**Hand-over after the visit to the indoor racing league**

The league runs drone evenings in school halls and living rooms. Its pilots break craft, swap parts and fly again within the minute. They want a 65 mm ducted FPV quadcopter, a "tiny whoop": four guarded rotors, 65 mm between diagonally opposite motors, flown through video goggles. We expect to build 50,000 a year.

What they need:

- It fits a 90 x 90 mm case pocket, 40 mm deep, antenna left out of the count.
- It weighs no more than 32 g ready to fly.
- Full thrust is at least twice its weight, and it hovers for three minutes on one charge.
- Sideways contact with a wall meets a guard, never a blade.
- It survives a 10 N knock on a guard, and a 10 N thumb on the roof, the lens or the end of the battery.
- The pilot sets the camera by hand, without tools, anywhere from level to 30° up, and it stays there.
- The battery changes by hand in seconds, yet stays in when a tumble pulls on it with 20 times its own weight.

What it must fit:

- The pilots' own batteries: single 3.8 V, 250 mAh lithium sticks, 11.3 x 6 x 48 mm, with a two-pole PH 2.0 plug.
- Spare motors of this class: three M1.4 screws on a 6.6 mm circle.
- Spare flight boards: four fixings on a 26 mm square.
- 2.4 GHz radios, 5.8 GHz goggles (25 mW is the licence-free limit) and micro USB cables for the settings.

It flies indoors at 10 to 35 °C, often at full throttle in bursts.

The maker is a small plastics moulder with its own circuit-board line. Its moulds can have two side movements at most. It does not wind motors or build cameras, and final assembly is by hand.

The designer's answer:

Heights are from the floor. The origin lies midway between the motors, and the nose points to -y.

**1. What the brief asks of each rotor**

At the 32 g limit, twice the weight is 64 g, or 16 g a rotor. Three minutes from 250 mAh allows a mean of 5 A, or 4 A if a fifth of the charge is left. A 10 N knock is about 37 times the weight of a 27.5 g craft, so the guards set the frame's strength; thrust, 0.25 N a rotor at most, does not.

**2. The board turns 45° to make room for the propellers**

65 mm across the diagonal puts the motors on a 46 mm square. A 28.7 mm board carries the 26 mm fixing pattern. Set square, its corners would lie 12.2 mm from the rotor axes, inside the blades. Set as a diamond, its edges stay 18.2 mm away.

That fixes the propeller. A 31 mm one in a ring of 17.25 mm outer radius leaves 0.9 mm to the board. A 35 mm one in the same kind of ring would cut about 1 mm into it. A 25 mm one would need some 24% more power for the same lift, which would cut the estimated hover from 3.75 minutes to 3, or to 2.4 with a fifth of the charge left.

**3. The battery goes underneath**

The motors lift the propellers to 9.4 mm, so the space below the board is free. The cell lies there lengthwise, from 1 to 7 mm high, and slides out to the rear under the tail link. On top of the board it would sit under the canopy, and every change would mean undoing screws.

**4. Motors and propellers**

- **Motor:** a bought 0603 brushless outrunner, 17,000 rpm/V, drives each propeller directly. It gives 0.56 mN m/A: 1.12 mN m at 2 A and 1.40 at 2.5 A.
- **Lift:** 1.40 mN m at some 40,000 rpm is 5.9 W. Over a 31 mm disc at 35% efficiency that lifts about 20 g. The required 16 g takes 1.12 mN m, the rated torque.
- **Bearings:** two bronze bushings guide the 0.8 mm shaft. A clip and washer take the thrust: 0.25 N on about 2 mm² is 0.13 MPa.
- **Propeller:** four blades in PA6, which fills edges of 0.25 mm. Two turn each way, so their torques cancel.

**5. One frame that bends**

Rings, struts, battery cage and board posts are one PP moulding. Separate clip-on guards would put a joint at the foot of each ring, in the path of every knock. Polycarbonate is stiffer but a third heavier.

- Each ring is 0.8 mm thick and 6.2 mm tall, and its rim stands above the blade tips.
- Three struts, 2.2 x 1.1 mm, carry each motor seat. Each fans out to 9 mm at the ring to spread the knock.
- Bowed links at the sides and tail and a V at the nose join the rings.

**6. A cage that grips cells of uneven thickness**

A plain 6 mm pocket would let a thin cell slide out. A leaf, 6 x 0.8 mm and 15.4 mm long, bows up 0.7 mm and presses the cell against roof strips. With hinged ends it gives 48 x 1,400 x 0.256 x 0.7 / 15.4³ = 3.3 N. Its ends are partly held, so I count on 4 N. Friction of 0.25 on two faces then holds 2 N, some 30 times the cell's weight.

PP relaxes, though, and a leaf at half its force holds 1 N, or 15 times the weight, where 20 are asked. So a rubber band is hitched to the tail link. The lead's plug passes through its loop, and once the plug is on the cell, the band presses on the plug's back. Drawn out from 40 mm round to some 60, its two strands of 1.2 x 1.2 mm pull 2 x 1.44 x 0.4 = 1.15 N, of which about 1 N points forward. With the tired leaf that makes 2 N, 30 times the weight again. For 20 times, 1.3 N, the leaf need add only 0.3 N, which leaves room for a thin cell. The model shows the band slack, as it shows the lead unplugged.

Two lugs stop the nose. They share a 10 N push, which is to be tested.

**7. Camera tilt without a tool**

Clamping screws would need a screwdriver, and bare plastic cheeks would creep and go slack. So the bezel turns on two journals between the canopy's cheeks, and each cheek squeezes a 3 x 1.5 mm O-ring by 0.375 mm. At about 20 N each, a radius of 2.4 mm and a friction of 0.42, the pair should hold 40 N mm. A 4 g camera at 37 times its weight, acting even at the lens front 8.5 mm out, asks 12 N mm. A lip on the bezel meets a rib under the roof at level, and the lens meets the canopy's arch at 35°.

**8. Canopy and cooling**

The canopy is a 0.8 mm PP shell on three of the board's posts. Four gills a side let air past the board. Two rear fins make the highest point but for the antenna and the loose battery plug, 36 mm. The bezel is ABS because the camera is glued into it, and PP does not take glue well.

**9. Board, wires and aerials**

- One six-layer FR4 board carries processor, receiver and all four speed controllers. It floats on rubber grommets.
- A 15 A fuse sits above the 11 A of full throttle and below the cell's 20 A burst rating. The PH 2.0 plug, which the pilots' cells dictate, is catalogued at only 2 A, so its heating is to be tested. The fuse does not protect the plug, so the controller must hold the current to what that test shows to be safe, which may shorten the bursts. A limit below the 4 A of hovering would ground the craft, so the test must also show that the plug bears 4 A for a whole charge.
- Three wires from each motor follow the inner strut to a plug under the board.
- The battery lead leaves through a notch in the canopy and is tied to the tail link, so a tug does not reach the solder.
- Five wires run to the camera in a slack loop, and adhesive covers their joints. The video coax also hangs in a loop, to follow the tilt.
- The control aerial is 31 mm of wire, a quarter wave at 2.4 GHz.

**Making**

| Piece | Process | What it asks of the shape |
|---|---|---|
| Frame | Injection moulded PP, straight pull | Roof strips break over the hoops' slats; shut-off faces lean 4° |
| Propellers | Injection moulded PA6, two mirrored moulds | Parting follows the blades |
| Canopy | Injection moulded PP, two slides | Slides form gills and pivot recesses |
| Bezel | Injection moulded ABS, two slides | Slides form O-ring grooves and pilot holes |
| Flight board | Etched, placed and reflowed | Parts on both faces |

Bought: motors, camera with 25 mW transmitter, lens, antenna, plugs and sockets, grommets, O-rings, screws, the antenna's bush, a cable tie, a rubber band, wire, adhesive and cells.

**Assembly**

1. Screw the motors to the frame from below.
2. Solder sockets and leads to the board, cover the camera wires' joints with adhesive and push on the grommets. Lower it over the posts, tie the battery lead, hitch the rubber band to the tail link, drive the front screw and plug in the motors.
3. Glue the camera into the bezel, fit and focus the lens, and stretch on the O-rings.
4. Fit bush and antenna to the canopy, push the bezel up between the cheeks and drive the pivot screws.
5. Connect antenna and harness, then fix the canopy with three screws.
6. Press on the propellers, slide in the cell, pass the lead's plug through the rubber band and push it onto the cell.

For service, propellers pull off and each motor comes away with three screws and a plug. Whether that gets a pilot flying again within the minute isn't shown; the swap has to be timed. The USB socket is reached from below with the cell out.

**Check against the brief**

| Target | Verdict |
|---|---|
| 65 mm between motors | Met: 65 mm |
| 90 x 90 x 40 mm | Met: 80.5 x 80.5 x 36 mm over rings and fins; the loose battery lead also stays inside the pocket |
| 32 g | Met by estimate: 27.5 g |
| Thrust twice the weight | To be tested; 4 x 20 g over 27.5 g is an estimated 2.9, less on a tired cell or if the plug cannot carry the 11 A |
| Three minutes' hover | To be tested; 0.25 Ah at an estimated 4 A is 3.75 minutes, but 3, with no margin, as the controller leaves a fifth of the charge in the cell; the plug must also bear the 4 A throughout |
| Guard meets the wall before a blade does | Met at rest: rings stand 1.75 mm outside the blades. Open under a 10 N knock: the ring stays between wall and blade, but is pressed onto the blade and must be stiffened |
| 10 N on a guard | To be tested; estimated 25 MPa against a yield of 30 |
| 10 N on roof, lens, cell | To be tested |
| Camera from level to 30° by hand | Range met: 0 to 35°; holding to be tested |
| Cell holds at 20 times its weight | Met by estimate: with the band on and a cell of full thickness, 30 times even once the leaf has lost half its force |
| Cell, motor and board fits | Motor and board met: three 1.5 mm holes on a 6.6 mm circle, four posts on a 26 mm square. Cell open: the cage is 11.6 mm wide for 11.3, but exactly 6 mm high for 6, so the pilots' thickest cells have to be measured and the height set to suit |
| Battery change by hand | To be tested; unplug it against the pull of the rubber band, which stays round the lead, and pull it out to the rear, no screws, but the change has still to be timed with the band on |
| 2.4 GHz control, micro USB | Met by the receiver and socket on the board |
| 10 to 35 °C with full-throttle bursts | Not met yet: a burst takes 11 A through a plug catalogued at 2, and the limit that is to protect it has no figure; the board's heat is to be tested as well |
| 25 mW video | Met by the bought transmitter |
| Two side movements a mould | Met: two each for canopy and bezel, none for frame and propellers |
| 50,000 a year | Not shown; the moulds' cavities and the minutes of hand assembly have to be worked out |

**Weak spots still open**

- Under the full knock a ring gives about 3 mm, more than its 0.9 mm tip gap, so it brushes the blades. Before release the ring needs a thicker wall or more struts, until it stays clear. That adds mass at the craft's edge, for which the estimate leaves 4.5 g. The controller must also cut the motor of a stopped propeller, which isn't in the model yet.
- At lasting full load the board sheds about 2.5 W and depends on the rotors' wash. Long bursts in warm, still air need a trial before release.

**The cell: slipping out, running flat and overheating its plug**

- PP relaxes, so the leaf will lose force, and friction alone would let the cell slip out. The rubber band holds it as well, at the cost of a moment in each change. A slack or torn band has to be replaced.
- The cell has no cut-off of its own, because one that tripped would drop the craft. A cell run flat can catch fire when it is next charged, and a pilot may miss the voltage. So the controller eases the craft down when a fifth of the charge is left, at about 3.5 V in the hover; a trial sets the exact figure. Once down, the board switches itself off at 3.2 V and stays off until a cell is plugged in again. This costs a load switch on the board and 0.75 minutes of hover.

The plug's current limit is still missing, and the model that follows doesn't have it. The plug's test has to show what it bears at 35 °C, both in bursts and at 4 A for a whole charge. Until then this holds up the release.

design.py (build123d, millimetres) builds the pieces and their assembly, and ends with product, the parts list, where each made piece names the folder of its shop programs. Its other words: bodies: what moves as one, the first standing still; joins: how the copies of a body hold; joints: a tree, each at 0 in the pose drawn; holds_by: the pair that keeps a setting, or hand, or load; stops: copies that meet at the end of a range; cables: drawn only; order: each copy with the way it comes from, and how far; show: about six seconds of the product at work; comes_out: pulls right out; in_place: wound, tied or threaded where it sits; yearly: how many are made in a year; spec: the ratings, loads, sizes and flows of such a product; drives: what moves each axis; balances: it walks, flies, swims or balances. Part 1 of 2:

FILE: design.py
"""UR65: a 65 mm ducted FPV quadcopter. The nose points to -y; +x is the craft's left."""
import functools
import math

from build123d import *


# Layout
MOTOR_XY = 23  # rotors on a 46 square, 65 across
POST_R = 18.4  # board posts on a 26 square, set as a diamond
POSTS = [(0, -POST_R), (POST_R, 0), (0, POST_R), (-POST_R, 0)]
CORNERS = [(-1, 1), (-1, -1), (1, 1), (1, -1)]  # rotors 1 to 4: rear right, front right, rear left, front left
BLADE_ANGLES = [-9, 10, -6, -12]
DRAFT, SHUT_OFF = 1, 4  # faces of the mouldings, and faces on which steel shuts on steel

# Frame
RING_R, RING_WALL, RING_TUCK = 17.25, 0.8, 0.4
RING_LOW, DECK_Z, RING_TOP = 8.3, 10.8, 14.5
SEAT_R, SEAT_LOW, SEAT_Z = 5, 0.5, 2.1
SEAT_HOLE_D, MOTOR_PCD, M14_CLEAR = 4, 6.6, 1.5  # whoop motor mount, 3 x M1.4 on 6.6
STRUT_W, STRUT_T, STRUT_FLARE, STRUT_ANGLE = 2.2, 1.1, 1.1, 60
BLEND_W, BLEND_L, BLEND_Z = 9, 3.8, 10.2  # each strut fans out into its ring, and runs up the wall under the blades
LINK_W, LINK_END, LINK_BOW, LINK_TOP, LINK_ROUND = 1.2, 25.7, 26.7, 14.2, 0.35
NOSE_END, NOSE_TIP = 22.9, 29
TAIL_END, TAIL_BOW = 24, 24.8
BAR_IN, BAR_OUT, BAR_T = 16.6, 19.2, 1.1
PAD_R = 3.3
POST_D, POST_TOP, PILOT_D = 2.8, 14.4, 1.1
CAGE_W, CAGE_H, CAGE_WALL, CAGE_LOW = 11.6, 6, 0.8, 0.2  # for a 250 mAh stick cell
CAGE_FLOOR = CAGE_LOW + CAGE_WALL
CAGE_ROOF = CAGE_FLOOR + CAGE_H
RAIL_H = 1.8
SLAT_W, SLAT_GAP, LEAD_IN = 3.6, 0.6, 0.5
FRONT_SLAT_Y, REAR_SLAT_Y = -11.5, 7.5  # the front hoop leaves room for a long leaf, the rear one for a USB plug
LEAF_FRONT, LEAF_REAR = FRONT_SLAT_Y + SLAT_W / 2, REAR_SLAT_Y - SLAT_W / 2
LEAF_Y = (LEAF_FRONT + LEAF_REAR) / 2
STRIP_X, REAR_STRIP_X, RAMP_L, RAMP_H = 3.6, 4.2, 2.4, 1.3  # roof strips; the rear pair clears the USB socket
LEAF_W, LEAF_T, LEAF_RISE = 6, CAGE_WALL, 0.7  # the cell flattens the bowed leaf, which presses it against the roof with 4 N
CELL_Y, LUG_X, LUG_T, LUG_LOW = -19, 3.8, 1, 4.2  # two lugs stop the cell's nose

# Propeller, from the underside of its hub
PROP_Z, PROP_D = 9.4, 31
HUB_R, HUB_H, HUB_TOP, HUB_WALL = 3.5, 6, 11, 0.8
HUB_BOSS_D, HUB_ROOM_H = 2.6, 8
VENT_D = 0.85
PROP_BORE, PROP_BORE_H, GRIP_D, GRIP_ANGLE = 0.9, 5.8, 0.72, 60  # three crush ribs grip the 0.8 shaft
BLADE_COUNT, BLADE_EDGE = 4, 0.25
BLADE = [  # station, leading edge (y, z), trailing edge (y, z), thickness, camber; in nylon, which fills a thinner blade than ABS does
    (1.5, 1.6, 5.7, -2.1, 0.7, 0.85, 0.1),
    (2.6, 2.3, 5.9, -2.1, 1.0, 0.85, 0.15),
    (4.4, 3.4, 6.1, -2.0, 1.5, 0.8, 0.25),
    (6.9, 4.1, 5.9, -2.0, 2.0, 0.8, 0.35),
    (9, 3.9, 5.5, -2.0, 2.3, 0.75, 0.35),
    (12, 3.1, 4.9, -2.0, 2.6, 0.7, 0.3),
    (16, 1.9, 4.2, -2.1, 3.0, 0.7, 0.2),
]

# Canopy
SKIN, SKIRT_Z = 0.8, POST_TOP
CANOPY = [  # y at the skirt, y at the roof, half width, height, half width of the band, its step, fullness of the roof
    (-13.3, -13.0, 8.5, 31.8, 3.8, 0.35, 3.5),
    (-10.5, -10.3, 10.8, 32.5, 4.2, 0.7, 2.5),
    (-7, -7, 12.8, 33.2, 4.6, 0.8, 2.25),
    (-3, -3, 14.0, 33.7, 4.9, 0.8, 2.25),
    (1, 0.9, 14.3, 33.9, 5.2, 0.8, 2.25),
    (5, 4.7, 13.6, 33.7, 5.6, 0.8, 2.25),
    (9, 8.2, 11.8, 33.2, 5.7, 0.7, 2.25),
    (12, 10.9, 9.4, 32.3, 5.1, 0.5, 2.25),
    (14.2, 12.8, 7.2, 30.6, 3.8, 0.3, 2.25),
    (15.4, 14.1, 5.2, 28.0, 2.5, 0.2, 2.25),
    (16, 15.0, 3.2, 24.5, 1.4, 0.1, 2.25),
]
SIDE_FULL, SIDE_LEAN, BAND_EDGE = 3.8, 0.03, 0.8
SHOULDER_W, SHOULDER_RISE = 1.3, 0.3  # a ledge runs along each side of the band
EAR_Z, EAR_R = 18.1, 4
EAR_BOSS_D = 3.8
WING = [(9, 9.2, 12.1), (11, 7.4, 10.3), (13.5, 5.8, 8.1), (16, 4.8, 6.3), (18.7, 4.2, 5.1)]  # x, half width on top and at the skirt
WING_RISE, WING_RISE_X, WING_BLEND = 2, 10, 1
SPARE_HOLE_D, SPARE_HOLE_X = 1.1, 15.9
TAB_R = 2.6  # rear tab
NOTCH_X, NOTCH_W, NOTCH_H = 5.3, 3.4, 5.4  # for the battery lead
FIN = [(2, 2.6, 7, 33.5), (5.5, 2.1, 7.7, 34.5), (8.3, 2.0, 7.4, 35.2), (10.5, 2.1, 6, 36)]  # y, inner x, outer x, height
FIN_FOOT, FIN_TIP = 29, 0.4
GILL_W, GILL_Y, GILL_PITCH, GILL_RAKE, GILL_FOOT = 1.2, -4.4, 3, 0.9, 20.4
GILL_HEADS = [28.6, 29.8, 30.2, 29.8]
GILL_TOE_X, GILL_TOE_LEAN = 14.7, 3  # the first gill runs on down, into the shelf
PIVOT_Y, PIVOT_Z, TILT, TILT_MOST = -10.1, 23.3, 15, 35
RECESS_D = 3.2
CHEEK_X, CHEEK_R, CHEEK_T = 7.15, 3.1, 1.3
CHEEK_RAMP_L, CHEEK_RAMP_T, GUIDE_T = 2, 0.7, 0.45  # a ramp squeezes the O-ring as the bezel goes in, and a groove guides its journal to the bearing hole
ANTENNA_X, ANTENNA_Y, ANTENNA_D, ANTENNA_HOLE_D = -4.4, 2.8, 1.8, 3
COLLAR_Z, BUSH_FLANGE, BUSH_H = 30.6, 0.5, 2.2  # a collar under the roof holds the antenna's rubber bush

# Bezel: its z is the lens axis, its y is up, and its origin is on the pivot
BEZEL_W, BEZEL_WALL, BEZEL_BACK, CHIN = 13.7, 1, -2.2, -7.4
BEZEL = [(0, 8.4, 7.5), (3, 7.8, 7.2), (5.2, 6.2, 6.5), (6.3, 4.7, 6), (7, 3.1, 5.4)]  # x, radius of the brow, reach of the chin
FLANGE_BACK, FLANGE_FRONT = 4.2, 5.2
LENS_D, LENS_FRONT = 9.9, 8.5
HOLDER_D = 8
RIB_W = 3
ORING_D, CORD, SQUEEZE = 3, 1.5, 0.25  # each cheek squeezes an O-ring 3 x 1.5 with 20 N
SPIGOT_D, GLAND_D, GLAND_WALL = 3.2, 6.9, 1  # the ring lies stretched by 7% in a groove in the bezel's side, which it fills to 80%
GLAND_X = CHEEK_X - CORD * (1 - SQUEEZE)
LIP_W, LIP_TOP = 3, 9.4  # meets a rib under the roof when the camera is level

# Camera unit, in the bezel's axes
CAM_W, VTX_W, CAM_H, CAM_T, CAM_GAP = 9.8, 12, 11, 0.8, 2
CAM_Z = BEZEL_BACK - CAM_T
VTX_Z = CAM_Z - CAM_GAP - CAM_T
HOLDER_BASE, HOLDER_NOSE, LENS_THREAD, LENS_BACK, LENS_HEAD = 0.8, 4.9, 7, 0.6, 5.4  # M7 x 0.35 board lens
SH_AT, SH_L, SH_W, SH_H, SH_MATED, SH_PITCH = (1.9, 3), 7, 2.9, 4.25, 6.3, 1  # JST SH 1.0, five poles
SH_FLOOR, SH_TIGHT = 1.3, 0.04
UFL_AT, UFL_D, UFL_H, UFL_MATED, UFL_REACH, COAX_D = (-3.5, 2.5), 2, 1.25, 2.4, 3, 1.13  # U.FL, on 1.13 coaxial cable
ANTENNA_Z, ANTENNA_KNEE, ANTENNA_LEAN = 29.8, 35, 4
BRAID_L, SLEEVE_L, SLEEVE_D, WHIP_L, WHIP_D = 8.1, 1.3, 2, 9, 1.4

# Motor 0603, from its mounting face
BASE_T, BASE_HUB_R, LOBE_W = 1.4, 2.3, 2.6
TUBE_D, TUBE_TOP, SHOULDER_D = 2.6, 5.6, 3.2
BUSH_D, BUSH_L, BUSH_Z, CLIP_ROOM_D = 1.8, 1.4, 0.9, 3
STATOR_D, STATOR_H, STATOR_Z, YOKE_D, TEETH, TOOTH_W, SHOE_T = 6, 3, 2.4, 3.4, 9, 0.55, 0.3
COIL_OVER = 0.5
BELL_D, BELL_WALL, BELL_Z, CAP_Z, BELL_TOP = 9.2, 0.5, 2.2, 6.3, 7.2
POLES, AIR_GAP = 12, 0.2
VENT_COUNT, CAP_VENT_D, CAP_VENT_R = 6, 1.7, 3
SHAFT_D, SHAFT_Z, SHAFT_TOP = 0.8, 0.2, 12.9
GROOVE_D, CLIP_Z, CLIP_T, WASHER_T = 0.6, 0.55, 0.2, 0.1
TERMINAL_R, TERMINAL_T = 5.8, 0.4

# Flight board, set as a diamond
BOARD_SIDE, BOARD_Z = 28.7, 12.2
BOARD_T = 0.8
HORN_R, HORN_END = 3.2, 19.5
GROMMET_D, GROMMET_WAIST, GROMMET_H = 4.5, 3.6, 4  # the screws squeeze it to the post's 3.6
SOCKET_X, SOCKET_Y = 12.2, 5.4
SOCKET_L, SOCKET_W, SOCKET_H, SOCKET_PITCH, SOCKET_PIN_Y, SOCKET_HOLE_D = 5.5, 3.2, 4.2, 1.25, -0.45, 0.5  # PicoBlade 1.25
PLUG_L, PLUG_W, PLUG_H, PLUG_OUT = 4.3, 2.2, 4, 0.8
USB_Y, USB_L, USB_W, USB_H, USB_GAP = 13.84, 7.5, 2.5, 4.6, 0.6  # micro USB B, and the room that it has to float with the board
USB_PINS = [(0.65 * k, k % 2 - 0.22, 0.44) for k in range(-2, 3)] + [(-3.575, 0, 1.35), (3.575, 0, 1.35)]  # x, y, hole
SUPPLY_PADS, SUPPLY_HOLE_D = [(8.1, 10), (6.3, 11.8)], 1.2  # plus, minus
VIDEO_PADS = [(5.6 + 0.9 * k, -12.9 + 0.9 * k) for k in range(5)]  # ground, 5 V, video out, video in, channel control
AERIAL_PAD, WIRE_HOLE_D = (-3, -15.8), 0.5

# Screws
FLAT_HEAD_D, FLAT_HEAD_H, PAN_HEAD_D, PAN_HEAD_H = 4.1, 0.7, 2.5, SEAT_LOW
SCREW_D, POST_SCREW_L, EAR_SCREW_L, PIVOT_SCREW_L, MOTOR_SCREW_L = 1.4, 4, 7, 4, 3
PIVOT_HEAD_D, PIVOT_SHOULDER_D, PIVOT_SHOULDER_L = 3, 2.2, 1

# Cell and its lead
CELL_W, CELL_L, CELL_CAP_L = 11.3, 43, 5
PH_W, PH_T, PH_L, PH_PITCH, CONTACT_W = 5.9, 4.6, 8, 2, 0.9  # JST PH 2.0, two poles
PH_AT, PH_LEAN, PH_SWAY = (-5.7, 37, 28.4), 18, 4
LEAD_D = 1.3  # 22 AWG silicone wire
TIE_W, TIE_T, TIE_HEAD = 1.8, 0.8, 3
TIE_X = 2  # the lead leaves the tie toward -x, so its loop hangs between the rings
BAND_X, BAND_T, BAND_LOOP = -4.1, 1.2, 7  # a rubber band on the tail link; in flight its loop lies behind the lead's plug and holds the cell in

ABOVE = (Align.CENTER, Align.CENTER, Align.MIN)
BELOW = (Align.CENTER, Align.CENTER, Align.MAX)


def slope(degrees):
    return math.tan(math.radians(degrees))


def outline(*points):
    """A closed wire of straight lines."""
    return Wire.make_polygon(points)


def duct_places():
    """Each duct, with its x axis along the inner strut; one strut points straight out to the side."""
    return [Pos(x * MOTOR_XY, y * MOTOR_XY) * Rot(0, 0, -y * (90 + x * (90 - STRUT_ANGLE))) for x, y in CORNERS]


def ring_x(y):
    """How far from the middle the centre of a ring's wall lies at y."""
    return MOTOR_XY - math.sqrt((RING_R - RING_WALL / 2) ** 2 - (y - MOTOR_XY) ** 2)


def on_tail(x):
    """A place on the tail link's arc, with its x axis along the link."""
    half, rise = ring_x(TAIL_END) + 1.5, TAIL_BOW - TAIL_END
    radius = (half ** 2 + rise ** 2) / (2 * rise)
    return Pos(0, TAIL_BOW - radius) * Rot(0, 0, -math.degrees(math.asin(x / radius))) * Pos(0, radius)


def strut():
    """A flat strut from the motor seat up to the ring, blended into both."""
    foot, w = RING_R - RING_TUCK, STRUT_W / 2
    root, corner = Vector(SEAT_R + 0.1, SEAT_Z), Vector(foot - RING_WALL - 0.2, RING_LOW)
    knee, fan = root + (corner - root) * 0.82, Vector(math.sqrt(foot ** 2 - (BLEND_W / 2) ** 2), BLEND_W / 2)
    with BuildPart() as part:
        with BuildSketch(Plane.XZ):
            with BuildLine():
                Polyline(knee, root, (SEAT_R - 2, SEAT_Z), (SEAT_R - 2, SEAT_LOW), (SEAT_R - 0.6, SEAT_LOW), (foot - 0.8, RING_LOW - STRUT_T - 0.1))
                SagittaArc((foot - 0.8, RING_LOW - STRUT_T - 0.1), (foot - 0.05, RING_LOW + 0.05), -0.12)
                Line((foot - 0.05, RING_LOW + 0.05), (RING_R - RING_WALL, BLEND_Z))
                TangentArc(knee, (RING_R - RING_WALL, BLEND_Z), tangent=corner - root)
            make_face()
        revolve(axis=Axis.Z)
        with BuildSketch():
            with BuildLine():
                Line((0, 0), (SEAT_R - 1.6, w + STRUT_FLARE))
                TangentArc((SEAT_R + 2, w), (SEAT_R - 1.6, w + STRUT_FLARE), tangent=(-1, 0))
                Line((SEAT_R + 2, w), (fan.X - BLEND_L, w))
                Bezier((fan.X - BLEND_L, w), (fan.X - 0.4, w), fan)
                Polyline(fan, (RING_R, fan.Y), (RING_R, 0))
                mirror(about=Plane.XZ)
            make_face()
        extrude(amount=RING_TOP, mode=Mode.INTERSECT)
    return part.part


@functools.cache
def duct():
    """A guard ring with its three struts and its motor seat."""
    inner, foot = RING_R - RING_WALL, RING_R - RING_TUCK
    lean = (RING_TOP - DECK_Z) * slope(DRAFT)
    with BuildPart() as part:
        with Locations((0, 0, SEAT_LOW)):
            Cylinder(SEAT_R, SEAT_Z - SEAT_LOW, rotation=(0, 0, 180), align=ABOVE)
        leg = strut()
        with PolarLocations(0, 3):
            add(leg)
        # ring
        with BuildSketch(Plane.XZ.rotated((0, 0, 180))) as wall:
            with BuildLine():
                Polyline((inner - lean, DECK_Z), (inner, RING_TOP), (RING_R - lean, RING_TOP), (RING_R, DECK_Z))
                TangentArc((RING_R, DECK_Z), (foot, RING_LOW), tangent=(-slope(DRAFT), -1))
                Line((foot, RING_LOW), (foot - RING_WALL, RING_LOW))
                TangentArc((inner - lean, DECK_Z), (foot - RING_WALL, RING_LOW), tangent=(-slope(DRAFT), -1))
            make_face()
            fillet(wall.vertices().group_by(Axis.Y)[-1], 0.25)
        revolve(axis=Axis.Z)
        # motor mount
        Cylinder(SEAT_HOLE_D / 2, SEAT_Z, align=ABOVE, mode=Mode.SUBTRACT)
        with PolarLocations(MOTOR_PCD / 2, 3, start_angle=60):
            Cylinder(M14_CLEAR / 2, SEAT_Z, align=ABOVE, mode=Mode.SUBTRACT)
    return part.part


def rail_top():
    """The upper edge of a side rail of the cell cage, as (y, z) from end to end."""
    end = [(BAR_IN - 2, CAGE_ROOF + RAIL_H), (BAR_IN - 0.6, DECK_Z)]
    return [(-y, z) for y, z in reversed(end)] + end


def roof_strips():
    """The inner x of each roof strip, and its underside as (y, z) from front to rear. They break only over the slats, and a ramp meets the cell's nose after each break."""
    clear, end = SLAT_W / 2 + SLAT_GAP, BAR_IN + CAGE_WALL / 2
    ramped = lambda front, rear: [(front, CAGE_ROOF), (rear - RAMP_L, CAGE_ROOF), (rear, CAGE_ROOF + RAMP_H)]
    return [(STRIP_X, ramped(-end, FRONT_SLAT_Y - clear)), (STRIP_X, ramped(FRONT_SLAT_Y + clear, REAR_SLAT_Y - clear)), (REAR_STRIP_X, [(REAR_SLAT_Y + clear, CAGE_ROOF), (end, CAGE_ROOF)])]


@functools.cache
def cage():
    """Two rails with roof strips, two hoops under the cell with a bowed leaf between them, a rib over each of its ends and two lugs at its nose"""
    half, lean = CAGE_W / 2, (DECK_Z - CAGE_LOW) * slope(DRAFT)
    foot, tail, leg = SLAT_W / 2, REAR_SLAT_Y + SLAT_W / 2, (CAGE_ROOF - CAGE_LOW) * slope(SHUT_OFF)
    with BuildPart() as part:
        # rails and the hoops' legs
        with BuildSketch(Plane.YZ):
            Polygon((-BAR_OUT, DECK_Z), (0.5 - BAR_OUT, CAGE_ROOF), (BAR_OUT - 0.5, CAGE_ROOF), (BAR_OUT, DECK_Z), *reversed(rail_top()), align=None)
            with Locations((FRONT_SLAT_Y, 0), (REAR_SLAT_Y, 0)):
                Polygon((-foot, CAGE_LOW), (foot, CAGE_LOW), (foot + leg, CAGE_ROOF), (-foot - leg, CAGE_ROOF), align=None)
        extrude(amount=CAGE_W, both=True)
        with BuildSketch(Plane.XZ):
            Polygon((half, CAGE_LOW), (half + CAGE_WALL, CAGE_LOW), (half + CAGE_WALL + lean, DECK_Z), (half + lean, DECK_Z), align=None)
            mirror(about=Plane.YZ)
        extrude(amount=MOTOR_XY, both=True, mode=Mode.INTERSECT)
        # slats, the rear one chamfered toward the tail
        with BuildSketch(Plane.YZ):
            with Locations((FRONT_SLAT_Y, CAGE_LOW)):
                Rectangle(SLAT_W, CAGE_WALL, align=(Align.CENTER, Align.MIN))
            Polygon((LEAF_REAR, CAGE_LOW), (tail, CAGE_LOW), (tail, CAGE_FLOOR - LEAD_IN / 2), (tail - LEAD_IN, CAGE_FLOOR), (LEAF_REAR, CAGE_FLOOR), align=None)
        extrude(amount=half + CAGE_WALL / 2, both=True)
        # the leaf, drawn free
        with BuildSketch(Plane.YZ):
            with BuildLine():
                ThreePointArc((LEAF_FRONT, CAGE_FLOOR), (LEAF_Y, CAGE_FLOOR + LEAF_RISE), (LEAF_REAR, CAGE_FLOOR))
                ThreePointArc((LEAF_FRONT, CAGE_LOW), (LEAF_Y, CAGE_FLOOR + LEAF_RISE - LEAF_T), (LEAF_REAR, CAGE_LOW))
                Line((LEAF_FRONT, CAGE_LOW), (LEAF_FRONT, CAGE_FLOOR))
                Line((LEAF_REAR, CAGE_LOW), (LEAF_REAR, CAGE_FLOOR))
            make_face()
        extrude(amount=LEAF_W / 2, both=True)
        # roof strips
        for x, underside in roof_strips():
            with BuildSketch(Plane.YZ.offset(x)):
                Polygon(*underside, *[(y, z + CAGE_WALL) for y, z in reversed(underside)], align=None)
            strip = extrude(amount=half + CAGE_WALL / 2 - x, dir=(1, 0, 0))
            mirror(strip, about=Plane.YZ)
        # lugs and ribs
        with BuildSketch(Plane.XY.offset(DECK_Z)):
            side, root, nose = half + CAGE_WALL + 0.1, -BAR_IN - CAGE_WALL / 2, CELL_Y - LUG_T
            Polygon((half, root), (half, CELL_Y), (LUG_X, CELL_Y), (LUG_X, nose), (side, nose), (side, root), align=None)
            mirror(about=Plane.YZ)
        extrude(amount=DECK_Z - LUG_LOW, dir=(0, 0, -1), taper=0.6)
        with BuildSketch(Plane.YZ):
            back = BAR_IN + CAGE_WALL
            Polygon((BAR_IN - 0.06, CAGE_ROOF), (back - LEAD_IN + 0.1, CAGE_ROOF), (back, CAGE_ROOF + LEAD_IN), (back + 0.1, DECK_Z), (BAR_IN, DECK_Z), align=None)
            mirror(about=Plane.YZ)
        extrude(amount=half + CAGE_WALL / 2, both=True)
    return part.part


def make_frame():
    with BuildPart() as frame:
        # links between the rings: a bow at each side and at the tail, a V at the nose
        with BuildSketch(Plane.XY.offset(DECK_Z)) as links:
            for turn, end, bow in ((90, LINK_END, LINK_BOW), (-90, LINK_END, LINK_BOW), (0, TAIL_END, TAIL_BOW)):
                x = ring_x(end) + 1.5
                SlotArc(Edge.make_three_point_arc((x, end), (0, bow), (-x, end)), LINK_W, rotation=turn)
            x, deep = ring_x(NOSE_END) + 1, LINK_W * math.sqrt(2)
            end = NOSE_TIP - x * (NOSE_TIP - NOSE_END - 1) / (x - 1)
            Polygon((-x, -end), (0, -NOSE_TIP - 0.3), (x, -end), (x, deep - end), (0, deep - NOSE_TIP - 0.3), (-x, deep - end), align=None)
            fillet([v for v in links.vertices() if abs(v.X) < 0.1 and v.Y < 0], 0.9)
        extrude(amount=LINK_TOP - DECK_Z, dir=(0, 0, 1), taper=DRAFT)
        fillet(frame.edges().group_by(Axis.Z)[-1], LINK_ROUND)
        # a bar and a pad under each post
        with BuildSketch(Plane.XY.offset(DECK_Z)):
            with PolarLocations((BAR_IN + BAR_OUT) / 2, 4):
                Rectangle(BAR_OUT - BAR_IN, 2 * ring_x(BAR_IN))
            with Locations(*POSTS):
                Circle(PAD_R)
            with Locations((0, USB_Y)):
                Rectangle(USB_L, USB_W + 2 * USB_GAP, mode=Mode.SUBTRACT)
        extrude(amount=-BAR_T)
        add(cage())
        with Locations(*[place * Pos(0, 0, RING_LOW - 2) for place in duct_places()]):
            Cylinder(RING_R - RING_WALL * 0.75, RING_TOP, align=ABOVE, mode=Mode.SUBTRACT)
        with Locations(*duct_places()):
            add(duct())
        # posts
        with Locations(*[(x, y, DECK_Z) for x, y in POSTS]):
            Cone(POST_D / 2, POST_D / 2 - 0.05, POST_TOP - DECK_Z, align=ABOVE)
        with Locations(*[(x, y, POST_TOP) for x, y in POSTS]):
            Cylinder(PILOT_D / 2, POST_TOP - DECK_Z + BAR_T, align=BELOW, mode=Mode.SUBTRACT)
    return frame.part


def blade_section(x, lead_y, lead_z, trail_y, trail_z, thick, camber):
    """A cambered section that thins to a narrow land at each edge."""
    lead, trail = Vector(x, lead_y, lead_z), Vector(x, trail_y, trail_z)
    normal = Vector(1, 0, 0).cross(lead - trail).normalized()
    middle, edge = (lead + trail) / 2 + normal * camber, Vector(0, 0, BLADE_EDGE / 2 / normal.Z)
    return Wire([
        Edge.make_three_point_arc(lead + edge, middle + normal * thick / 2, trail + edge),
        Edge.make_line(trail + edge, trail - edge),
        Edge.make_spline([trail - edge, middle - normal * thick / 2, lead - edge]),
        Edge.make_line(lead - edge, lead + edge),
    ])


@functools.cache
def make_propeller_ccw():
    lean = HUB_H * slope(DRAFT)
    with BuildPart() as prop:
        with PolarLocations(0, BLADE_COUNT):
            add(Solid.make_loft([blade_section(*row) for row in BLADE]) & Solid.make_cylinder(PROP_D / 2, HUB_TOP))
        with BuildSketch(Plane.XZ):
            with BuildLine():
                Polyline((HUB_R, HUB_H), (HUB_R - lean, 0), (0, 0), (0, HUB_TOP), (VENT_D / 2 + 0.2, HUB_TOP))
                Spline((HUB_R, HUB_H), (HUB_R * 0.73, HUB_H + 3.2), (VENT_D / 2 + 0.2, HUB_TOP), tangents=((0, 1), (-1, 0.35)))
            make_face()
        revolve(axis=Axis.Z)
        # the hub is cored out round the boss that grips the shaft
        with BuildSketch(Plane.XZ) as room:
            Polygon((HUB_BOSS_D / 2 - lean, 0), (HUB_R - HUB_WALL - lean, 0), (HUB_R - HUB_WALL - 2.5 * lean, HUB_ROOM_H), (HUB_BOSS_D / 2, HUB_ROOM_H), align=None)
            fillet(room.vertices().group_by(Axis.Y)[-1], 0.4)
        revolve(axis=Axis.Z, mode=Mode.SUBTRACT)
        with BuildSketch(Plane.XZ):
            Polygon((0, 0), (PROP_BORE / 2 + 0.15, 0), (PROP_BORE / 2, 0.2), (PROP_BORE / 2, PROP_BORE_H), (GRIP_D / 2, PROP_BORE_H), (VENT_D / 2 + 0.02, HUB_TOP), (0, HUB_TOP), align=None)
        revolve(axis=Axis.Z, mode=Mode.SUBTRACT)
        for k in range(3):
            with BuildSketch(Plane.XZ.rotated((0, 0, 120 * k + 10))):
                Polygon((PROP_BORE / 2 + 0.1, 0.25), (GRIP_D / 2, 0.7), (GRIP_D / 2, PROP_BORE_H), (PROP_BORE / 2 + 0.1, PROP_BORE_H), align=None)
            revolve(axis=Axis.Z, revolution_arc=GRIP_ANGLE)
    return prop.part


def make_propeller_cw():
    with BuildPart() as prop:
        add(make_propeller_ccw().mirror(Plane.YZ))
    return prop.part


def arch(y_low, y_top, half, height, band, step, full, low=SKIRT_Z - 1, shoulder=SHOULDER_RISE):
    """A section of the canopy: two full sides, each with a shoulder, and the raised band between them."""
    rise = height - SKIRT_Z

    def on_dome(angle, lift=0.0):
        z = rise * math.sin(angle) ** (2 / SIDE_FULL)
        return (half - SIDE_LEAN * z) * math.cos(angle) ** (2 / full), SKIRT_Z + z + lift

    def at_x(x):
        return math.acos((x / (half - SIDE_LEAN * rise)) ** (full / 2))

    def point(x, z):
        return Vector(x, y_low + (y_top - y_low) * (z - SKIRT_Z) / rise, z)

    share = min(1, band / 4.5)
    foot, crease = (band + w * share for w in (BAND_EDGE, BAND_EDGE + SHOULDER_W))
    lift = shoulder * min(1, step / 0.7)
    side = [(half + SIDE_LEAN * (SKIRT_Z - low), low)] + [on_dome(at_x(crease) * k, lift * k ** 6) for k in (0.01, 0.06, 0.18, 0.38, 0.66, 1)]
    ledge = [side[-1], on_dome(at_x((foot + crease) / 2), lift * 0.75), on_dome(at_x(foot))]
    top = [on_dome(at_x(band), step), on_dome(at_x(band / 2), step * 1.15), on_dome(math.pi / 2, step * 1.2)]
    knee = ((ledge[-1][0] * 0.52 + top[0][0] * 0.48), ledge[-1][1] * 0.35 + top[0][1] * 0.65)
    runs = [side, ledge, [ledge[-1], knee, top[0]], top + [(-x, z) for x, z in top[-2::-1]]]
    runs += [[(-x, z) for x, z in reversed(run)] for run in runs[2::-1]]
    edges = [Edge.make_spline([point(*p) for p in run]) for run in runs]
    return Wire(edges + [Edge.make_line(point(*runs[-1][-1]), point(*side[0]))])


@functools.cache
def dome(wall=0.0):
    """The canopy's body, or with a wall the room in it, which runs out at the arch."""
    if not wall:
        return Solid.make_loft([arch(*row) for row in CANOPY])
    rows = []
    for before, row, after in zip(CANOPY[:1] + CANOPY, CANOPY, CANOPY[1:] + CANOPY[-1:]):
        run = after[0] - before[0]
        across = Vector(run, after[2] - before[2]).normalized()
        along = Vector(after[1] - before[1], after[3] - before[3]).normalized()
        back = wall * min(across.Y, 0) if row is not CANOPY[-1] else -wall
        rows.append((row[0] + back, row[1] + back, row[2] - wall * (across.X if back else 1 / across.X), row[3] - wall * (along.X if back else 1), row[4] - wall / 2, *row[5:]))
    first = rows[0]
    rows[0] = (first[0] - 0.2, first[1] - 0.2, BEZEL_W / 2 + 0.85, *first[3:])
    return Solid.make_loft([arch(*row, low=SKIRT_Z - 2, shoulder=0) for row in rows])


def wing(wall=0.0):
    """The shelf that carries an ear, with skirts that follow the rings; with a wall, the room under it."""
    sections, top, low = [], EAR_Z - wall, SKIRT_Z - 0.5 - wall
    for x, crown, skirt in WING:
        x += wall * (x == WING[-1][0])
        crown, skirt = crown - wall * 0.6, skirt - wall * 1.1
        flanks = [Edge.make_spline([(x, s * crown, top), (x, s * skirt, low)], [(0, s * 1.2, 0), (0, s * (skirt - crown - 0.6) / 4, -1)]) for s in (-1, 1)]
        sections.append(Wire([*flanks, Edge.make_line((x, -crown, top), (x, crown, top)), Edge.make_line((x, -skirt, low), (x, skirt, low))]))
    return Solid.make_loft(sections)


def fin():
    """A fin that grows out of the band's edge."""
    sections = []
    for y, inner, outer, height in FIN:
        at = lambda x, z: Vector(x, y + (height - z) * 0.1, z)
        heel, toe, nose, crest = at(inner - 0.3, FIN_FOOT), at(outer, FIN_FOOT), at(inner, height - FIN_TIP), at(inner + FIN_TIP, height)
        sections.append(Wire([
            Edge.make_line(heel, nose),
            Edge.make_bezier(nose, at(inner + 0.05, height), crest),
            Edge.make_bezier(crest, at(inner + 2 * FIN_TIP, height), at(outer, height - 3), toe),
            Edge.make_line(toe, heel),
        ]))
    return Solid.make_loft(sections)


def both(solid):
    return [solid, solid.mirror(Plane.YZ)]


def under_skirt():
    """All that lies below the canopy's lower edge, which rises toward the ears."""
    x, far = WING[-1][0] - 0.15, 2 * MOTOR_XY
    edge = [(WING_RISE_X, SKIRT_Z), (x, SKIRT_Z + WING_RISE), (x + 0.05, EAR_Z - SKIN), (far, EAR_Z - SKIN), (far, 0)]
    return Solid.extrude(Face(outline(*[(u, -far, v) for u, v in edge + [(-u, v) for u, v in reversed(edge)]])), (0, 2 * far, 0))


@functools.cache
def canopy_body():
    """The canopy as a solid."""
    with BuildPart() as body:
        add(dome())
        add(both(wing()))
        fillet([edge for edge in body.edges(Select.NEW) if edge.bounding_box().max.Z > SKIRT_Z], WING_BLEND)
        add(both(fin()))
        with Locations((-POST_R, 0, EAR_Z), (POST_R, 0, EAR_Z)):
            Cylinder(EAR_R, SKIN, align=BELOW)
        with BuildSketch(Plane.XY.offset(SKIRT_Z + SKIN)):
            SlotCenterPoint((0, POST_R - 1), (0, POST_R), 2 * TAB_R)
        extrude(amount=-2 * SKIN)
    return body.part


def cheek():
    """The pad on which the +x O-ring bears, with its ramp and its guide groove"""
    low = PIVOT_Z - CHEEK_R - CHEEK_RAMP_L
    with BuildPart() as pad:
        with BuildSketch(Plane.YZ.offset(CHEEK_X - 1)):
            with Locations((PIVOT_Y, low)):
                Trapezoid(2 * CHEEK_R + 0.8, 15, 88.5, rotation=180, align=(Align.CENTER, Align.MAX))
        extrude(amount=7)
        with BuildSketch(Plane.XZ):
            face = lambda z: (CHEEK_X - (z - PIVOT_Z) * slope(0.6), z)
            Polygon(face(low + 15), face(low + CHEEK_RAMP_L), (CHEEK_X + CHEEK_RAMP_T, low), (CHEEK_X + 6, low), (CHEEK_X + 6, low + 15), align=None)
        extrude(amount=MOTOR_XY, both=True, mode=Mode.INTERSECT)
        with BuildSketch(Plane.XY.offset(PIVOT_Z)):
            with Locations((CHEEK_X, PIVOT_Y)):
                Rectangle(2 * GUIDE_T, PIVOT_SHOULDER_D + 0.2)
        extrude(amount=PIVOT_Z - low, dir=(0, 0, -1), taper=-1.5, mode=Mode.SUBTRACT)
        with Locations(Pos(CHEEK_X + GUIDE_T, PIVOT_Y, PIVOT_Z) * Rot(0, 90, 0)):
            Cylinder(PIVOT_SHOULDER_D / 2 + 0.1, CHEEK_T, align=BELOW, mode=Mode.SUBTRACT)
        # cored out under the pivot's recess
        with BuildSketch(Plane.XY.offset(PIVOT_Z - RECESS_D / 2 - SKIN - 0.1)):
            with Locations((CHEEK_X + CHEEK_T + 0.3, PIVOT_Y)):
                Rectangle(6, 2 * CHEEK_R, align=(Align.MIN, Align.MIN))
        extrude(amount=CHEEK_R, dir=(0, 0, -1), taper=-DRAFT, mode=Mode.SUBTRACT)
    return pad.part


@functools.cache
def canopy_room():
    """The room under the canopy, less the cheeks that carry the bezel, with the notch for the battery lead and the toes of the first gills."""
    with BuildPart() as room:
        add(dome(SKIN))
        add(both(wing(SKIN)))
        add(both(cheek()), mode=Mode.SUBTRACT)
        with Locations((0, PIVOT_Y - BEZEL_BACK - BEZEL_WALL, PIVOT_Z + BEZEL[0][1] + 0.2)):
            Box(LIP_W + 1, SKIN, 3, align=(Align.CENTER, Align.MAX, Align.MIN), mode=Mode.SUBTRACT)  # the camera's stop
        with Locations((ANTENNA_X, ANTENNA_Y, COLLAR_Z)):
            Cone(ANTENNA_HOLE_D / 2 + SKIN, ANTENNA_HOLE_D / 2 + SKIN + 0.1, 6, align=ABOVE, mode=Mode.SUBTRACT)
        with BuildSketch(Plane.XZ.offset(-SUPPLY_PADS[1][1])) as notch:
            with Locations((NOTCH_X, SKIRT_Z - 1)):
                Trapezoid(NOTCH_W + 0.6, NOTCH_H + 1, 87, align=(Align.CENTER, Align.MIN))
            fillet(notch.vertices().group_by(Axis.Y)[-1], 1.2)
        extrude(amount=-5)
        with BuildSketch(Plane.XY.offset(GILL_FOOT)):
            with GridLocations(2 * GILL_TOE_X - 4, 1, 2, 1), Locations((0, GILL_Y)):
                SlotOverall(4, GILL_W - 0.1)
        extrude(amount=GILL_FOOT - EAR_Z + 2 * SKIN, dir=(0, 0, -1), taper=-GILL_TOE_LEAN)
    return room.part


def side_cuts(to_x=16):
    """The gills and the pivot's recess and bearing hole of the +x side."""
    with BuildPart() as cuts:
        with BuildSketch(Plane.YZ.offset(CHEEK_X)):
            for k, head in enumerate(GILL_HEADS):
                y = GILL_Y + k * GILL_PITCH
                SlotCenterPoint((y - GILL_RAKE / 2, (GILL_FOOT + head) / 2), (y - GILL_RAKE, head), GILL_W)
        extrude(amount=to_x - CHEEK_X, taper=-0.6)
        with BuildSketch(Plane.YZ.offset(CHEEK_X + CHEEK_T)):
            with Locations((PIVOT_Y, PIVOT_Z)):
                Circle(RECESS_D / 2)
        extrude(amount=to_x - CHEEK_X - CHEEK_T, taper=-0.6)
        with Locations(Pos(CHEEK_X, PIVOT_Y, PIVOT_Z) * Rot(0, 90, 0)):
            Cylinder(PIVOT_SHOULDER_D / 2 + 0.1, CHEEK_T, align=ABOVE)
    return cuts.part


def ear_bosses():
    """A boss under each ear reaches down to its post"""
    return [Solid.make_cone(EAR_BOSS_D / 2 - 0.05, EAR_BOSS_D / 2, EAR_Z - SKIN / 2 - SKIRT_Z, Plane((x, 0, SKIRT_Z))) for x in (-POST_R, POST_R)]


def screw_holes():
    holes = [(side * x, 0, EAR_Z, d) for side in (-1, 1) for x, d in ((POST_R, M14_CLEAR), (SPARE_HOLE_X, SPARE_HOLE_D))] + [(0, POST_R, SKIRT_Z + SKIN, M14_CLEAR)]
    return [Solid.make_cylinder(d / 2, top - SKIRT_Z + 1, Plane((x, y, SKIRT_Z - 1))) for x, y, top, d in holes]


def antenna_hole():
    return Solid.make_cone(ANTENNA_HOLE_D / 2 - 0.05, ANTENNA_HOLE_D / 2 + 0.1, 10, Plane((ANTENNA_X, ANTENNA_Y, COLLAR_Z - 1)))


def make_canopy():
    with BuildPart() as canopy:
        add(canopy_body())
        add(canopy_room(), mode=Mode.SUBTRACT)
        add(under_skirt(), mode=Mode.SUBTRACT)
        add(ear_bosses())
        add(screw_holes(), mode=Mode.SUBTRACT)
        add(both(side_cuts()), mode=Mode.SUBTRACT)
        add(antenna_hole(), mode=Mode.SUBTRACT)
    return canopy.part


@functools.cache
def bezel_body(wall=0.0):
    """The bezel as a solid: a brow that is round about the pivot, and a square chin. With a wall, the room in it."""
    sections, back = [], BEZEL_BACK - wall
    for x, brow, reach in [(-x, *rest) for x, *rest in BEZEL[:0:-1]] + BEZEL:
        x, brow, reach, chin = x * (1 - wall / BEZEL_W * 1.6), brow - wall, reach - wall, CHIN + wall
        lean = slope(DRAFT)
        top, low = Vector(x, brow, 0), Vector(x, chin, reach - 0.4)
        face = Edge.make_spline([top, (x, brow * 0.707, brow * 0.707), (x, 0, brow), (x, chin / 2, (brow + reach) / 2 + 0.15), (x, chin + 0.4, reach)], [(0, -lean, 1), (0, -1, (reach - brow) / 6)])
        rest = Wire.make_polygon([(x, chin + 0.4, reach), low, (x, chin - (reach - back) * lean, back), (x, brow - back * lean, back), top], close=False)
        sections.append(Wire([face, *rest.edges()]))
    with BuildPart() as body:
        add(Solid.make_loft(sections))
        with BuildSketch(Plane.XZ):
            half, front = BEZEL_W / 2 - wall, FLANGE_BACK if wall else LENS_FRONT + 1
            Polygon(*[(s * (half - z * slope(0.6)), z) for s, z in ((-1, back - 1), (1, back - 1), (1, front), (-1, front))], align=None)
        extrude(amount=BEZEL_W, both=True, mode=Mode.INTERSECT)
    return body.part


def bezel_room():
    """The room in the bezel, less a pad behind each O-ring's groove and two ribs that take the pivot screws, clock the holder and seat its board"""
    with BuildPart() as room:
        add(bezel_body(BEZEL_WALL))
        with BuildSketch(Plane.XY.offset(BEZEL_BACK)):
            with GridLocations(HOLDER_D + 0.3 + RIB_W, 1, 2, 1):
                Rectangle(RIB_W, RIB_W)
            with GridLocations(2 * (GLAND_X - GLAND_WALL) + RIB_W, 1, 2, 1):
                Rectangle(RIB_W, GLAND_D + 2 * GLAND_WALL)
        extrude(amount=LENS_FRONT, taper=-0.6, mode=Mode.SUBTRACT)
        with Locations((0, 0, FLANGE_FRONT)):
            Cylinder(HOLDER_D / 2 + 0.03, FLANGE_FRONT - FLANGE_BACK, align=BELOW)
    return room.part


def lens_recess():
    return Solid.make_cone(LENS_D / 2 + 0.05, LENS_D / 2 + 0.12, LENS_FRONT - FLANGE_FRONT + 0.5, Plane((0, 0, FLANGE_FRONT)))


def gland_lobe():
    """It carries the part of the +x groove that lies behind the bezel's rim"""
    with BuildPart() as lobe:
        with BuildSketch(Plane.YZ.offset(GLAND_X - GLAND_WALL)):
            Circle(GLAND_D / 2 + GLAND_WALL)
            with Locations((0, BEZEL_BACK)):
                Rectangle(BEZEL_W, BEZEL_W, align=(Align.CENTER, Align.MIN), mode=Mode.SUBTRACT)
        extrude(amount=BEZEL_W / 2 - BEZEL_BACK * slope(0.6) - GLAND_X + GLAND_WALL)
    return lobe.part


def gland(to_x=CHEEK_X + CHEEK_T):
    """The +x O-ring's groove, round a spigot that ends in a journal, on which the pivot screw's shoulder seats"""
    spigot, journal = CHEEK_X - 0.1, CHEEK_X + CHEEK_T - PIVOT_SHOULDER_L
    with BuildPart() as groove:
        with BuildSketch():
            Polygon((GLAND_X, SPIGOT_D / 2), (spigot - 0.15, SPIGOT_D / 2), (spigot, SPIGOT_D / 2 - 0.15), (spigot, PIVOT_SHOULDER_D / 2), (journal, PIVOT_SHOULDER_D / 2), (journal, 0),
                    (to_x, 0), (to_x, GLAND_D / 2 + (to_x - GLAND_X) * slope(DRAFT)), (GLAND_X, GLAND_D / 2), align=None)
        revolve(axis=Axis.X)
    return groove.part


def pivot_spigot():
    """The stock from which the +x spigot and its journal stand out."""
    return Solid.make_cylinder(SPIGOT_D / 2 + 0.2, CHEEK_X + CHEEK_T / 2 - GLAND_X, Plane.YZ.offset(GLAND_X))


def pivot_pilot():
    return Solid.make_cylinder(PILOT_D / 2, CHEEK_X + CHEEK_T - HOLDER_D / 2, Plane.YZ.offset(HOLDER_D / 2))


def bezel_lip():
    low, front = BEZEL[0][1] - BEZEL_WALL / 2, BEZEL_BACK + BEZEL_WALL
    return Solid.make_box(LIP_W, LIP_TOP - low, front - BEZEL_BACK, Plane((-LIP_W / 2, low, BEZEL_BACK)))


def make_bezel():
    with BuildPart() as bezel:
        add(bezel_body())
        add(bezel_lip())
        add(both(pivot_spigot()))
        add(bezel_room(), mode=Mode.SUBTRACT)
        add(both(gland_lobe()))
        add(both(gland()), mode=Mode.SUBTRACT)
        add(lens_recess(), mode=Mode.SUBTRACT)
        add(both(pivot_pilot()), mode=Mode.SUBTRACT)
    return bezel.part


def socket_places():
    """The motor sockets, under the board's edges; the x axis of each runs along its edge, its y axis points inward."""
    return [Pos(x * SOCKET_X, y * SOCKET_Y) * Rot(0, 0, math.degrees(math.atan2(-y, -x)) - 90) for x, y in CORNERS]


def socket_pins():
    return [(k * SOCKET_PITCH, SOCKET_PIN_Y) for k in (-1, 0, 1)]


def board_outline():
    with BuildSketch() as plan:
        Rectangle(BOARD_SIDE, BOARD_SIDE, rotation=45)
        with Locations(*POSTS):
            Circle(HORN_R)
        fillet([v for v in plan.vertices() if min(abs(v.X), abs(v.Y)) > 2], 1)
        Rectangle(2 * HORN_END, 2 * HORN_END, mode=Mode.INTERSECT)
        with Locations(*POSTS):
            Circle(GROMMET_WAIST / 2, mode=Mode.SUBTRACT)
    return plan.sketch


def make_flight_board():
    holes = [(*tuple((place * Pos(*pin)).position)[:2], SOCKET_HOLE_D) for place in socket_places() for pin in socket_pins()]
    holes += [(x, USB_Y + y, d) for x, y, d in USB_PINS]
    holes += [(*pad, SUPPLY_HOLE_D) for pad in SUPPLY_PADS] + [(*pad, WIRE_HOLE_D) for pad in VIDEO_PADS + [AERIAL_PAD]]
    plan = board_outline()
    with BuildPart() as board:
        extrude(plan, amount=BOARD_T)
        for x, y, d in holes:
            with Locations((x, y)):
                Cylinder(d / 2, BOARD_T, align=ABOVE, mode=Mode.SUBTRACT)
    return board.part


# Bought parts


def turned(*profile):
    """A round part from its half section, as (r, z)."""
    with BuildPart() as part:
        with BuildSketch(Plane.XZ):
            Polygon(*profile, align=None)
        revolve(axis=Axis.Z)
    return part.part


def sleeve(outer, inner, low, high):
    return turned((inner / 2, low), (outer / 2, low), (outer / 2, high), (inner / 2, high))


def sector(inner, outer, angle):
    """A piece of a ring, about the x axis."""
    at = lambda r, a: Vector(r, 0).rotate(Axis.Z, a)
    arcs = [Edge.make_three_point_arc(at(r, -angle / 2), at(r, 0), at(r, angle / 2)) for r in (inner, outer)]
    return Face(Wire(arcs + [Edge.make_line(at(inner, a), at(outer, a)) for a in (-angle / 2, angle / 2)]))


def make_motor_base():
    with BuildPart() as base:
        with BuildSketch():
            Circle(BASE_HUB_R)
            with PolarLocations(MOTOR_PCD / 4, 3, start_angle=60):
                SlotCenterToCenter(MOTOR_PCD / 2, LOBE_W)
            with PolarLocations(MOTOR_PCD / 2, 3, start_angle=60):
                Circle(SCREW_D / 2, mode=Mode.SUBTRACT)
        extrude(amount=BASE_T)
        Cylinder(SHOULDER_D / 2, STATOR_Z, align=ABOVE)
        Cylinder(TUBE_D / 2, TUBE_TOP, align=ABOVE)
        Cylinder(CLIP_ROOM_D / 2, BUSH_Z, align=ABOVE, mode=Mode.SUBTRACT)
        Cylinder(BUSH_D / 2 - 0.2, TUBE_TOP, align=ABOVE, mode=Mode.SUBTRACT)
        with Locations((0, 0, BUSH_Z), (0, 0, TUBE_TOP - BUSH_L)):
            Cylinder(BUSH_D / 2, BUSH_L, align=ABOVE, mode=Mode.SUBTRACT)
    return base.part


def make_bushing():
    return sleeve(BUSH_D, SHAFT_D + 0.03, 0, BUSH_L)


def make_stator():
    with BuildPart() as stator:
        with BuildSketch(Plane.XY.offset(STATOR_Z)):
            Circle(YOKE_D / 2)
            with PolarLocations(0, TEETH):
                Rectangle(STATOR_D / 2 - SHOE_T / 2, TOOTH_W, align=(Align.MIN, Align.CENTER))
                add(sector(STATOR_D / 2 - SHOE_T, STATOR_D / 2, 270 / TEETH))
            Circle(TUBE_D / 2, mode=Mode.SUBTRACT)
        extrude(amount=STATOR_H)
    return stator.part


def make_winding():
    """Nine coils, joined by their end turns."""
    inner, outer = YOKE_D / 2 + 0.03, STATOR_D / 2 - SHOE_T - 0.03
    with BuildPart() as winding:
        with BuildSketch(Plane.XY.offset(STATOR_Z - COIL_OVER)):
            with PolarLocations(0, TEETH):
                add(sector(inner, outer, 330 / TEETH))
        extrude(amount=STATOR_H + 2 * COIL_OVER)
        add(sleeve(2 * inner + 0.8, 2 * inner + 0.2, BASE_T + TERMINAL_T, STATOR_Z - COIL_OVER / 2))
        with Locations((0, 0, STATOR_Z)):
            with PolarLocations(STATOR_D / 4 + 0.5, TEETH):
                Box(STATOR_D / 2, TOOTH_W, STATOR_H, align=ABOVE, mode=Mode.SUBTRACT)
    return winding.part


def make_motor_terminal():
    """The tab on which the three leads meet the winding."""
    with BuildPart() as tab:
        with BuildSketch(Plane.XY.offset(BASE_T)):
            Circle(BASE_HUB_R)
            Rectangle(TERMINAL_R, LOBE_W, align=(Align.MIN, Align.CENTER))
            Circle(SHOULDER_D / 2, mode=Mode.SUBTRACT)
        extrude(amount=TERMINAL_T)
    return tab.part


def make_rotor_ring():
    return sleeve(BELL_D, BELL_D - 2 * BELL_WALL, BELL_Z, CAP_Z)

def make_magnet():
    with BuildPart() as magnet:
        with BuildSketch(Plane.XY.offset(STATOR_Z)):
            add(sector(STATOR_D / 2 + AIR_GAP, BELL_D / 2 - BELL_WALL, 275 / POLES))
        extrude(amount=STATOR_H)
    return magnet.part


def make_bell_cap():
    r, spigot, low, hub = BELL_D / 2, BELL_D / 2 - BELL_WALL, TUBE_TOP + 0.05, HUB_BOSS_D / 2
    with BuildPart() as cap:
        add(turned((SHAFT_D / 2, low), (hub - 0.2, low), (hub, CAP_Z), (spigot - 0.2, CAP_Z), (spigot - 0.2, low), (spigot, low), (spigot, CAP_Z), (r, CAP_Z), (r, BELL_TOP - 0.25),
                   (r - 0.25, BELL_TOP), (hub, BELL_TOP), (hub, PROP_Z - SEAT_Z), (SHAFT_D / 2, PROP_Z - SEAT_Z)))
        with PolarLocations(CAP_VENT_R, VENT_COUNT):
            Cylinder(CAP_VENT_D / 2, BELL_TOP, align=ABOVE, mode=Mode.SUBTRACT)
    return cap.part


def make_shaft():
    r, g = SHAFT_D / 2, GROOVE_D / 2
    return turned((0, SHAFT_Z), (r, SHAFT_Z), (r, CLIP_Z), (g, CLIP_Z), (g, CLIP_Z + CLIP_T), (r, CLIP_Z + CLIP_T), (r, SHAFT_TOP - 0.2), (r - 0.1, SHAFT_TOP), (0, SHAFT_TOP))


def make_clip():
    with BuildPart() as clip:
        with BuildSketch(Plane.XY.offset(CLIP_Z)):
            add(sector(GROOVE_D / 2, BUSH_D / 2, 270))
        extrude(amount=CLIP_T)
    return clip.part


def make_thrust_washer():
    return sleeve(BUSH_D, SHAFT_D + 0.05, CLIP_Z + CLIP_T, CLIP_Z + CLIP_T + WASHER_T)


def screw(length, head_d, head_h, pointed=True):
    """A cross-recessed screw: its head stands on z = 0."""
    r, head = SCREW_D / 2, head_d / 2
    with BuildPart() as part:
        with BuildSketch(Plane.XZ):
            with BuildLine():
                Polyline((head * 0.6, head_h), (0, head_h), (0, -length), (r - (0.3 if pointed else 0.15), -length), (r, 0.3 - length), (r, 0), (head, 0), (head, head_h * 0.4))
                Bezier((head, head_h * 0.4), (head, head_h), (head * 0.6, head_h))
            make_face()
        revolve(axis=Axis.Z)
        for plane in (Plane.XZ, Plane.YZ):
            with BuildSketch(plane):
                Polygon((-0.85, head_h), (-0.3, -0.2), (0.3, -0.2), (0.85, head_h), align=None)
            extrude(amount=0.18, both=True, mode=Mode.SUBTRACT)
    return part.part


def make_post_screw():
    return screw(POST_SCREW_L, FLAT_HEAD_D, FLAT_HEAD_H)


def make_ear_screw():
    return screw(EAR_SCREW_L, FLAT_HEAD_D, FLAT_HEAD_H)


def make_pivot_screw():
    with BuildPart() as part:
        add(screw(PIVOT_SCREW_L, PIVOT_HEAD_D, PAN_HEAD_H))
        add(sleeve(PIVOT_SHOULDER_D, SCREW_D - 0.1, -PIVOT_SHOULDER_L, 0))
    return part.part


def make_motor_screw():
    return screw(MOTOR_SCREW_L, PAN_HEAD_D, PAN_HEAD_H, pointed=False)


def make_friction_ring():
    with BuildPart() as ring:
        Torus((ORING_D + CORD) / 2, CORD / 2)
    return ring.part


def make_grommet():
    """Drawn at its free height, from the top of its post down."""
    r, waist, bore, groove = GROMMET_D / 2, GROMMET_WAIST / 2, POST_D / 2 - 0.05, BOARD_Z - POST_TOP
    with BuildPart() as grommet:
        with BuildSketch(Plane.XZ) as section:
            Polygon((bore, -GROMMET_H), (r, -GROMMET_H), (r, groove), (waist, groove), (waist, groove + BOARD_T), (r, groove + BOARD_T), (r, 0), (bore, 0), align=None)
            rim = section.vertices().group_by(Axis.X)[-1].sort_by(Axis.Y)
            fillet([rim[0], rim[-1]], 0.4)
        revolve(axis=Axis.Z)
    return grommet.part


def make_antenna_bush():
    """It is 0.2 tight in its collar and on the antenna"""
    bore, r = ANTENNA_D / 2 - 0.1, ANTENNA_HOLE_D / 2 + 0.1
    return turned((bore + 0.3, -BUSH_FLANGE), (r + 0.5, -BUSH_FLANGE), (r + 0.5, 0), (r, 0), (r, BUSH_H - 0.3), (r - 0.3, BUSH_H), (bore, BUSH_H), (bore, 0))


def make_lead_tie():
    """A cable tie round the tail link and the two battery wires on it"""
    high = LINK_TOP - DECK_Z + 2 * LEAD_D
    with BuildPart() as tie:
        with BuildSketch(Plane.YZ):
            with Locations((0, high / 2)):
                RectangleRounded(LINK_W + 2 * TIE_T + 0.04, high + 2 * TIE_T, TIE_T)
                Rectangle(LINK_W + 0.04, high, mode=Mode.SUBTRACT)
        extrude(amount=TIE_W / 2, both=True)
        with Locations((0, LINK_W / 2 + 0.1, -TIE_T)):
            Box(TIE_HEAD, TIE_HEAD, TIE_HEAD, align=(Align.CENTER, Align.MIN, Align.MIN))
    return tie.part


def make_rubber_band():
    """Drawn slack: two turns hitched round the tail link, and the free loop behind them"""
    high = LINK_TOP - DECK_Z
    with BuildPart() as band:
        with BuildSketch(Plane.YZ):
            with Locations((0, high / 2)):
                RectangleRounded(LINK_W + 2 * BAND_T + 0.1, high + 2 * BAND_T, BAND_T)
                Rectangle(LINK_W + 0.1, high, mode=Mode.SUBTRACT)
        extrude(amount=BAND_T, both=True)
        with BuildSketch(Plane.XY.offset(0.1 - BAND_T)):
            with Locations((0, BAND_LOOP / 2)):
                SlotOverall(BAND_LOOP, 2 * BAND_T + 0.4, rotation=90)
                SlotOverall(BAND_LOOP - 2 * BAND_T, 0.4, rotation=90, mode=Mode.SUBTRACT)
        extrude(amount=BAND_T - 0.2)
    return band.part


def make_harness_bead():
    """Adhesive over the camera harness's five joints takes its pull"""
    with BuildPart() as bead:
        with BuildSketch():
            SlotCenterPoint(Vector(VIDEO_PADS[0]) / 2 + Vector(VIDEO_PADS[-1]) / 2, VIDEO_PADS[-1], 1.6)
        extrude(amount=1.2)
        fillet(bead.edges().group_by(Axis.Z)[-1], 0.6)
    return bead.part


def make_motor_socket():
    """It hangs from z = 0, with a keyway for its plug."""
    with BuildPart() as socket:
        Box(SOCKET_L, SOCKET_W, SOCKET_H, align=BELOW)
        with Locations((0, 0, PLUG_H - PLUG_OUT - SOCKET_H)):
            Box(PLUG_L, PLUG_W, PLUG_H, align=BELOW, mode=Mode.SUBTRACT)
            with Locations((0, SOCKET_W / 2)):
                Box(PLUG_L / 2, SOCKET_W, PLUG_H, align=BELOW, mode=Mode.SUBTRACT)
        with Locations(*[(x, y, 1 - SOCKET_H) for x, y in socket_pins()]):
            Cylinder(0.17, SOCKET_H + BOARD_T - 0.6, align=ABOVE)
    return socket.part


def make_motor_plug():
    with BuildPart() as plug:
        with Locations((0, 0, -SOCKET_H - PLUG_OUT)):
            Box(PLUG_L, PLUG_W, PLUG_H, align=ABOVE)
            Box(SOCKET_L - 0.4, PLUG_W, PLUG_OUT - 0.1, align=ABOVE)
            with Locations((0, PLUG_W / 2)):
                Box(PLUG_L / 2, SOCKET_W - PLUG_W, PLUG_H, align=ABOVE)
            with Locations(*socket_pins()):
                Cylinder(0.17, PLUG_H, align=ABOVE, mode=Mode.SUBTRACT)
    return plug.part


def make_usb_socket():
    with BuildPart() as usb:
        with BuildSketch() as shell:
            x, y = USB_L / 2, USB_W / 2
            Polygon((x, y), (-x, y), (-x, -0.3), (0.9 - x, -y), (x - 0.9, -y), (x, -0.3), align=None)
        extrude(amount=-USB_H)
        with BuildSketch(Plane.XY.offset(-1)):
            offset(shell.sketch, amount=-0.3)
            with Locations((0, 0.3)):
                Rectangle(5, 0.6, mode=Mode.SUBTRACT)
        extrude(amount=-USB_H, mode=Mode.SUBTRACT)
        for x, y, hole in USB_PINS:
            with Locations((x, y, -0.2)):
                Cylinder(hole * 0.35, BOARD_T + 0.4, align=ABOVE)
    return usb.part


def camera_card(z, width):
    with BuildPart() as card:
        with BuildSketch(Plane.XY.offset(z)) as plan:
            Rectangle(width, CAM_H)
            chamfer(plan.vertices(), 1)
        extrude(amount=CAM_T)
    return card.part


def make_camera_board():
    with BuildPart() as board:
        add(camera_card(CAM_Z, CAM_W))
        with Locations((0, 0, BEZEL_BACK)):
            Box(5, 4.6, 0.7, align=ABOVE)  # image sensor
        with Locations((0, 1.5, CAM_Z), (0, -2.5, CAM_Z)):
            Box(3, 3, 0.8, align=BELOW)  # regulator and memory
    return board.part


def make_transmitter_board():
    with BuildPart() as board:
        add(camera_card(VTX_Z, VTX_W))
        with Locations((0, 0, VTX_Z + CAM_T)):
            Box(6, 6, 0.9, align=ABOVE)  # 5.8 GHz transmitter chip
        with Locations((0, -2, VTX_Z)):
            Box(3, 3, 0.8, align=BELOW)  # controller, which takes channel and band from the harness
        with Locations((*UFL_AT, VTX_Z)):
            Box(2.6, 2.6, 0.35, align=BELOW)  # U.FL socket
            Cylinder(UFL_D / 2, UFL_H, align=BELOW)
    return board.part


def harness_nose(top, tight=0.0):
    """The part of the harness plug that enters its socket, with its key."""
    with BuildPart() as nose:
        with Locations((0, 0, top)):
            Box(SH_L - 1 + tight, SH_W - 0.9 + tight, SH_H + top, align=BELOW)
            with Locations((0, -SH_W / 4)):
                Box(SH_L / 2, SH_W / 2, SH_H + top, align=BELOW)
    return nose.part


def make_harness_socket():
    """It hangs from z = 0, on the transmitter's back"""
    with BuildPart() as socket:
        Box(SH_L, SH_W, SH_H, align=BELOW)
        add(harness_nose(-SH_FLOOR), mode=Mode.SUBTRACT)
    return socket.part
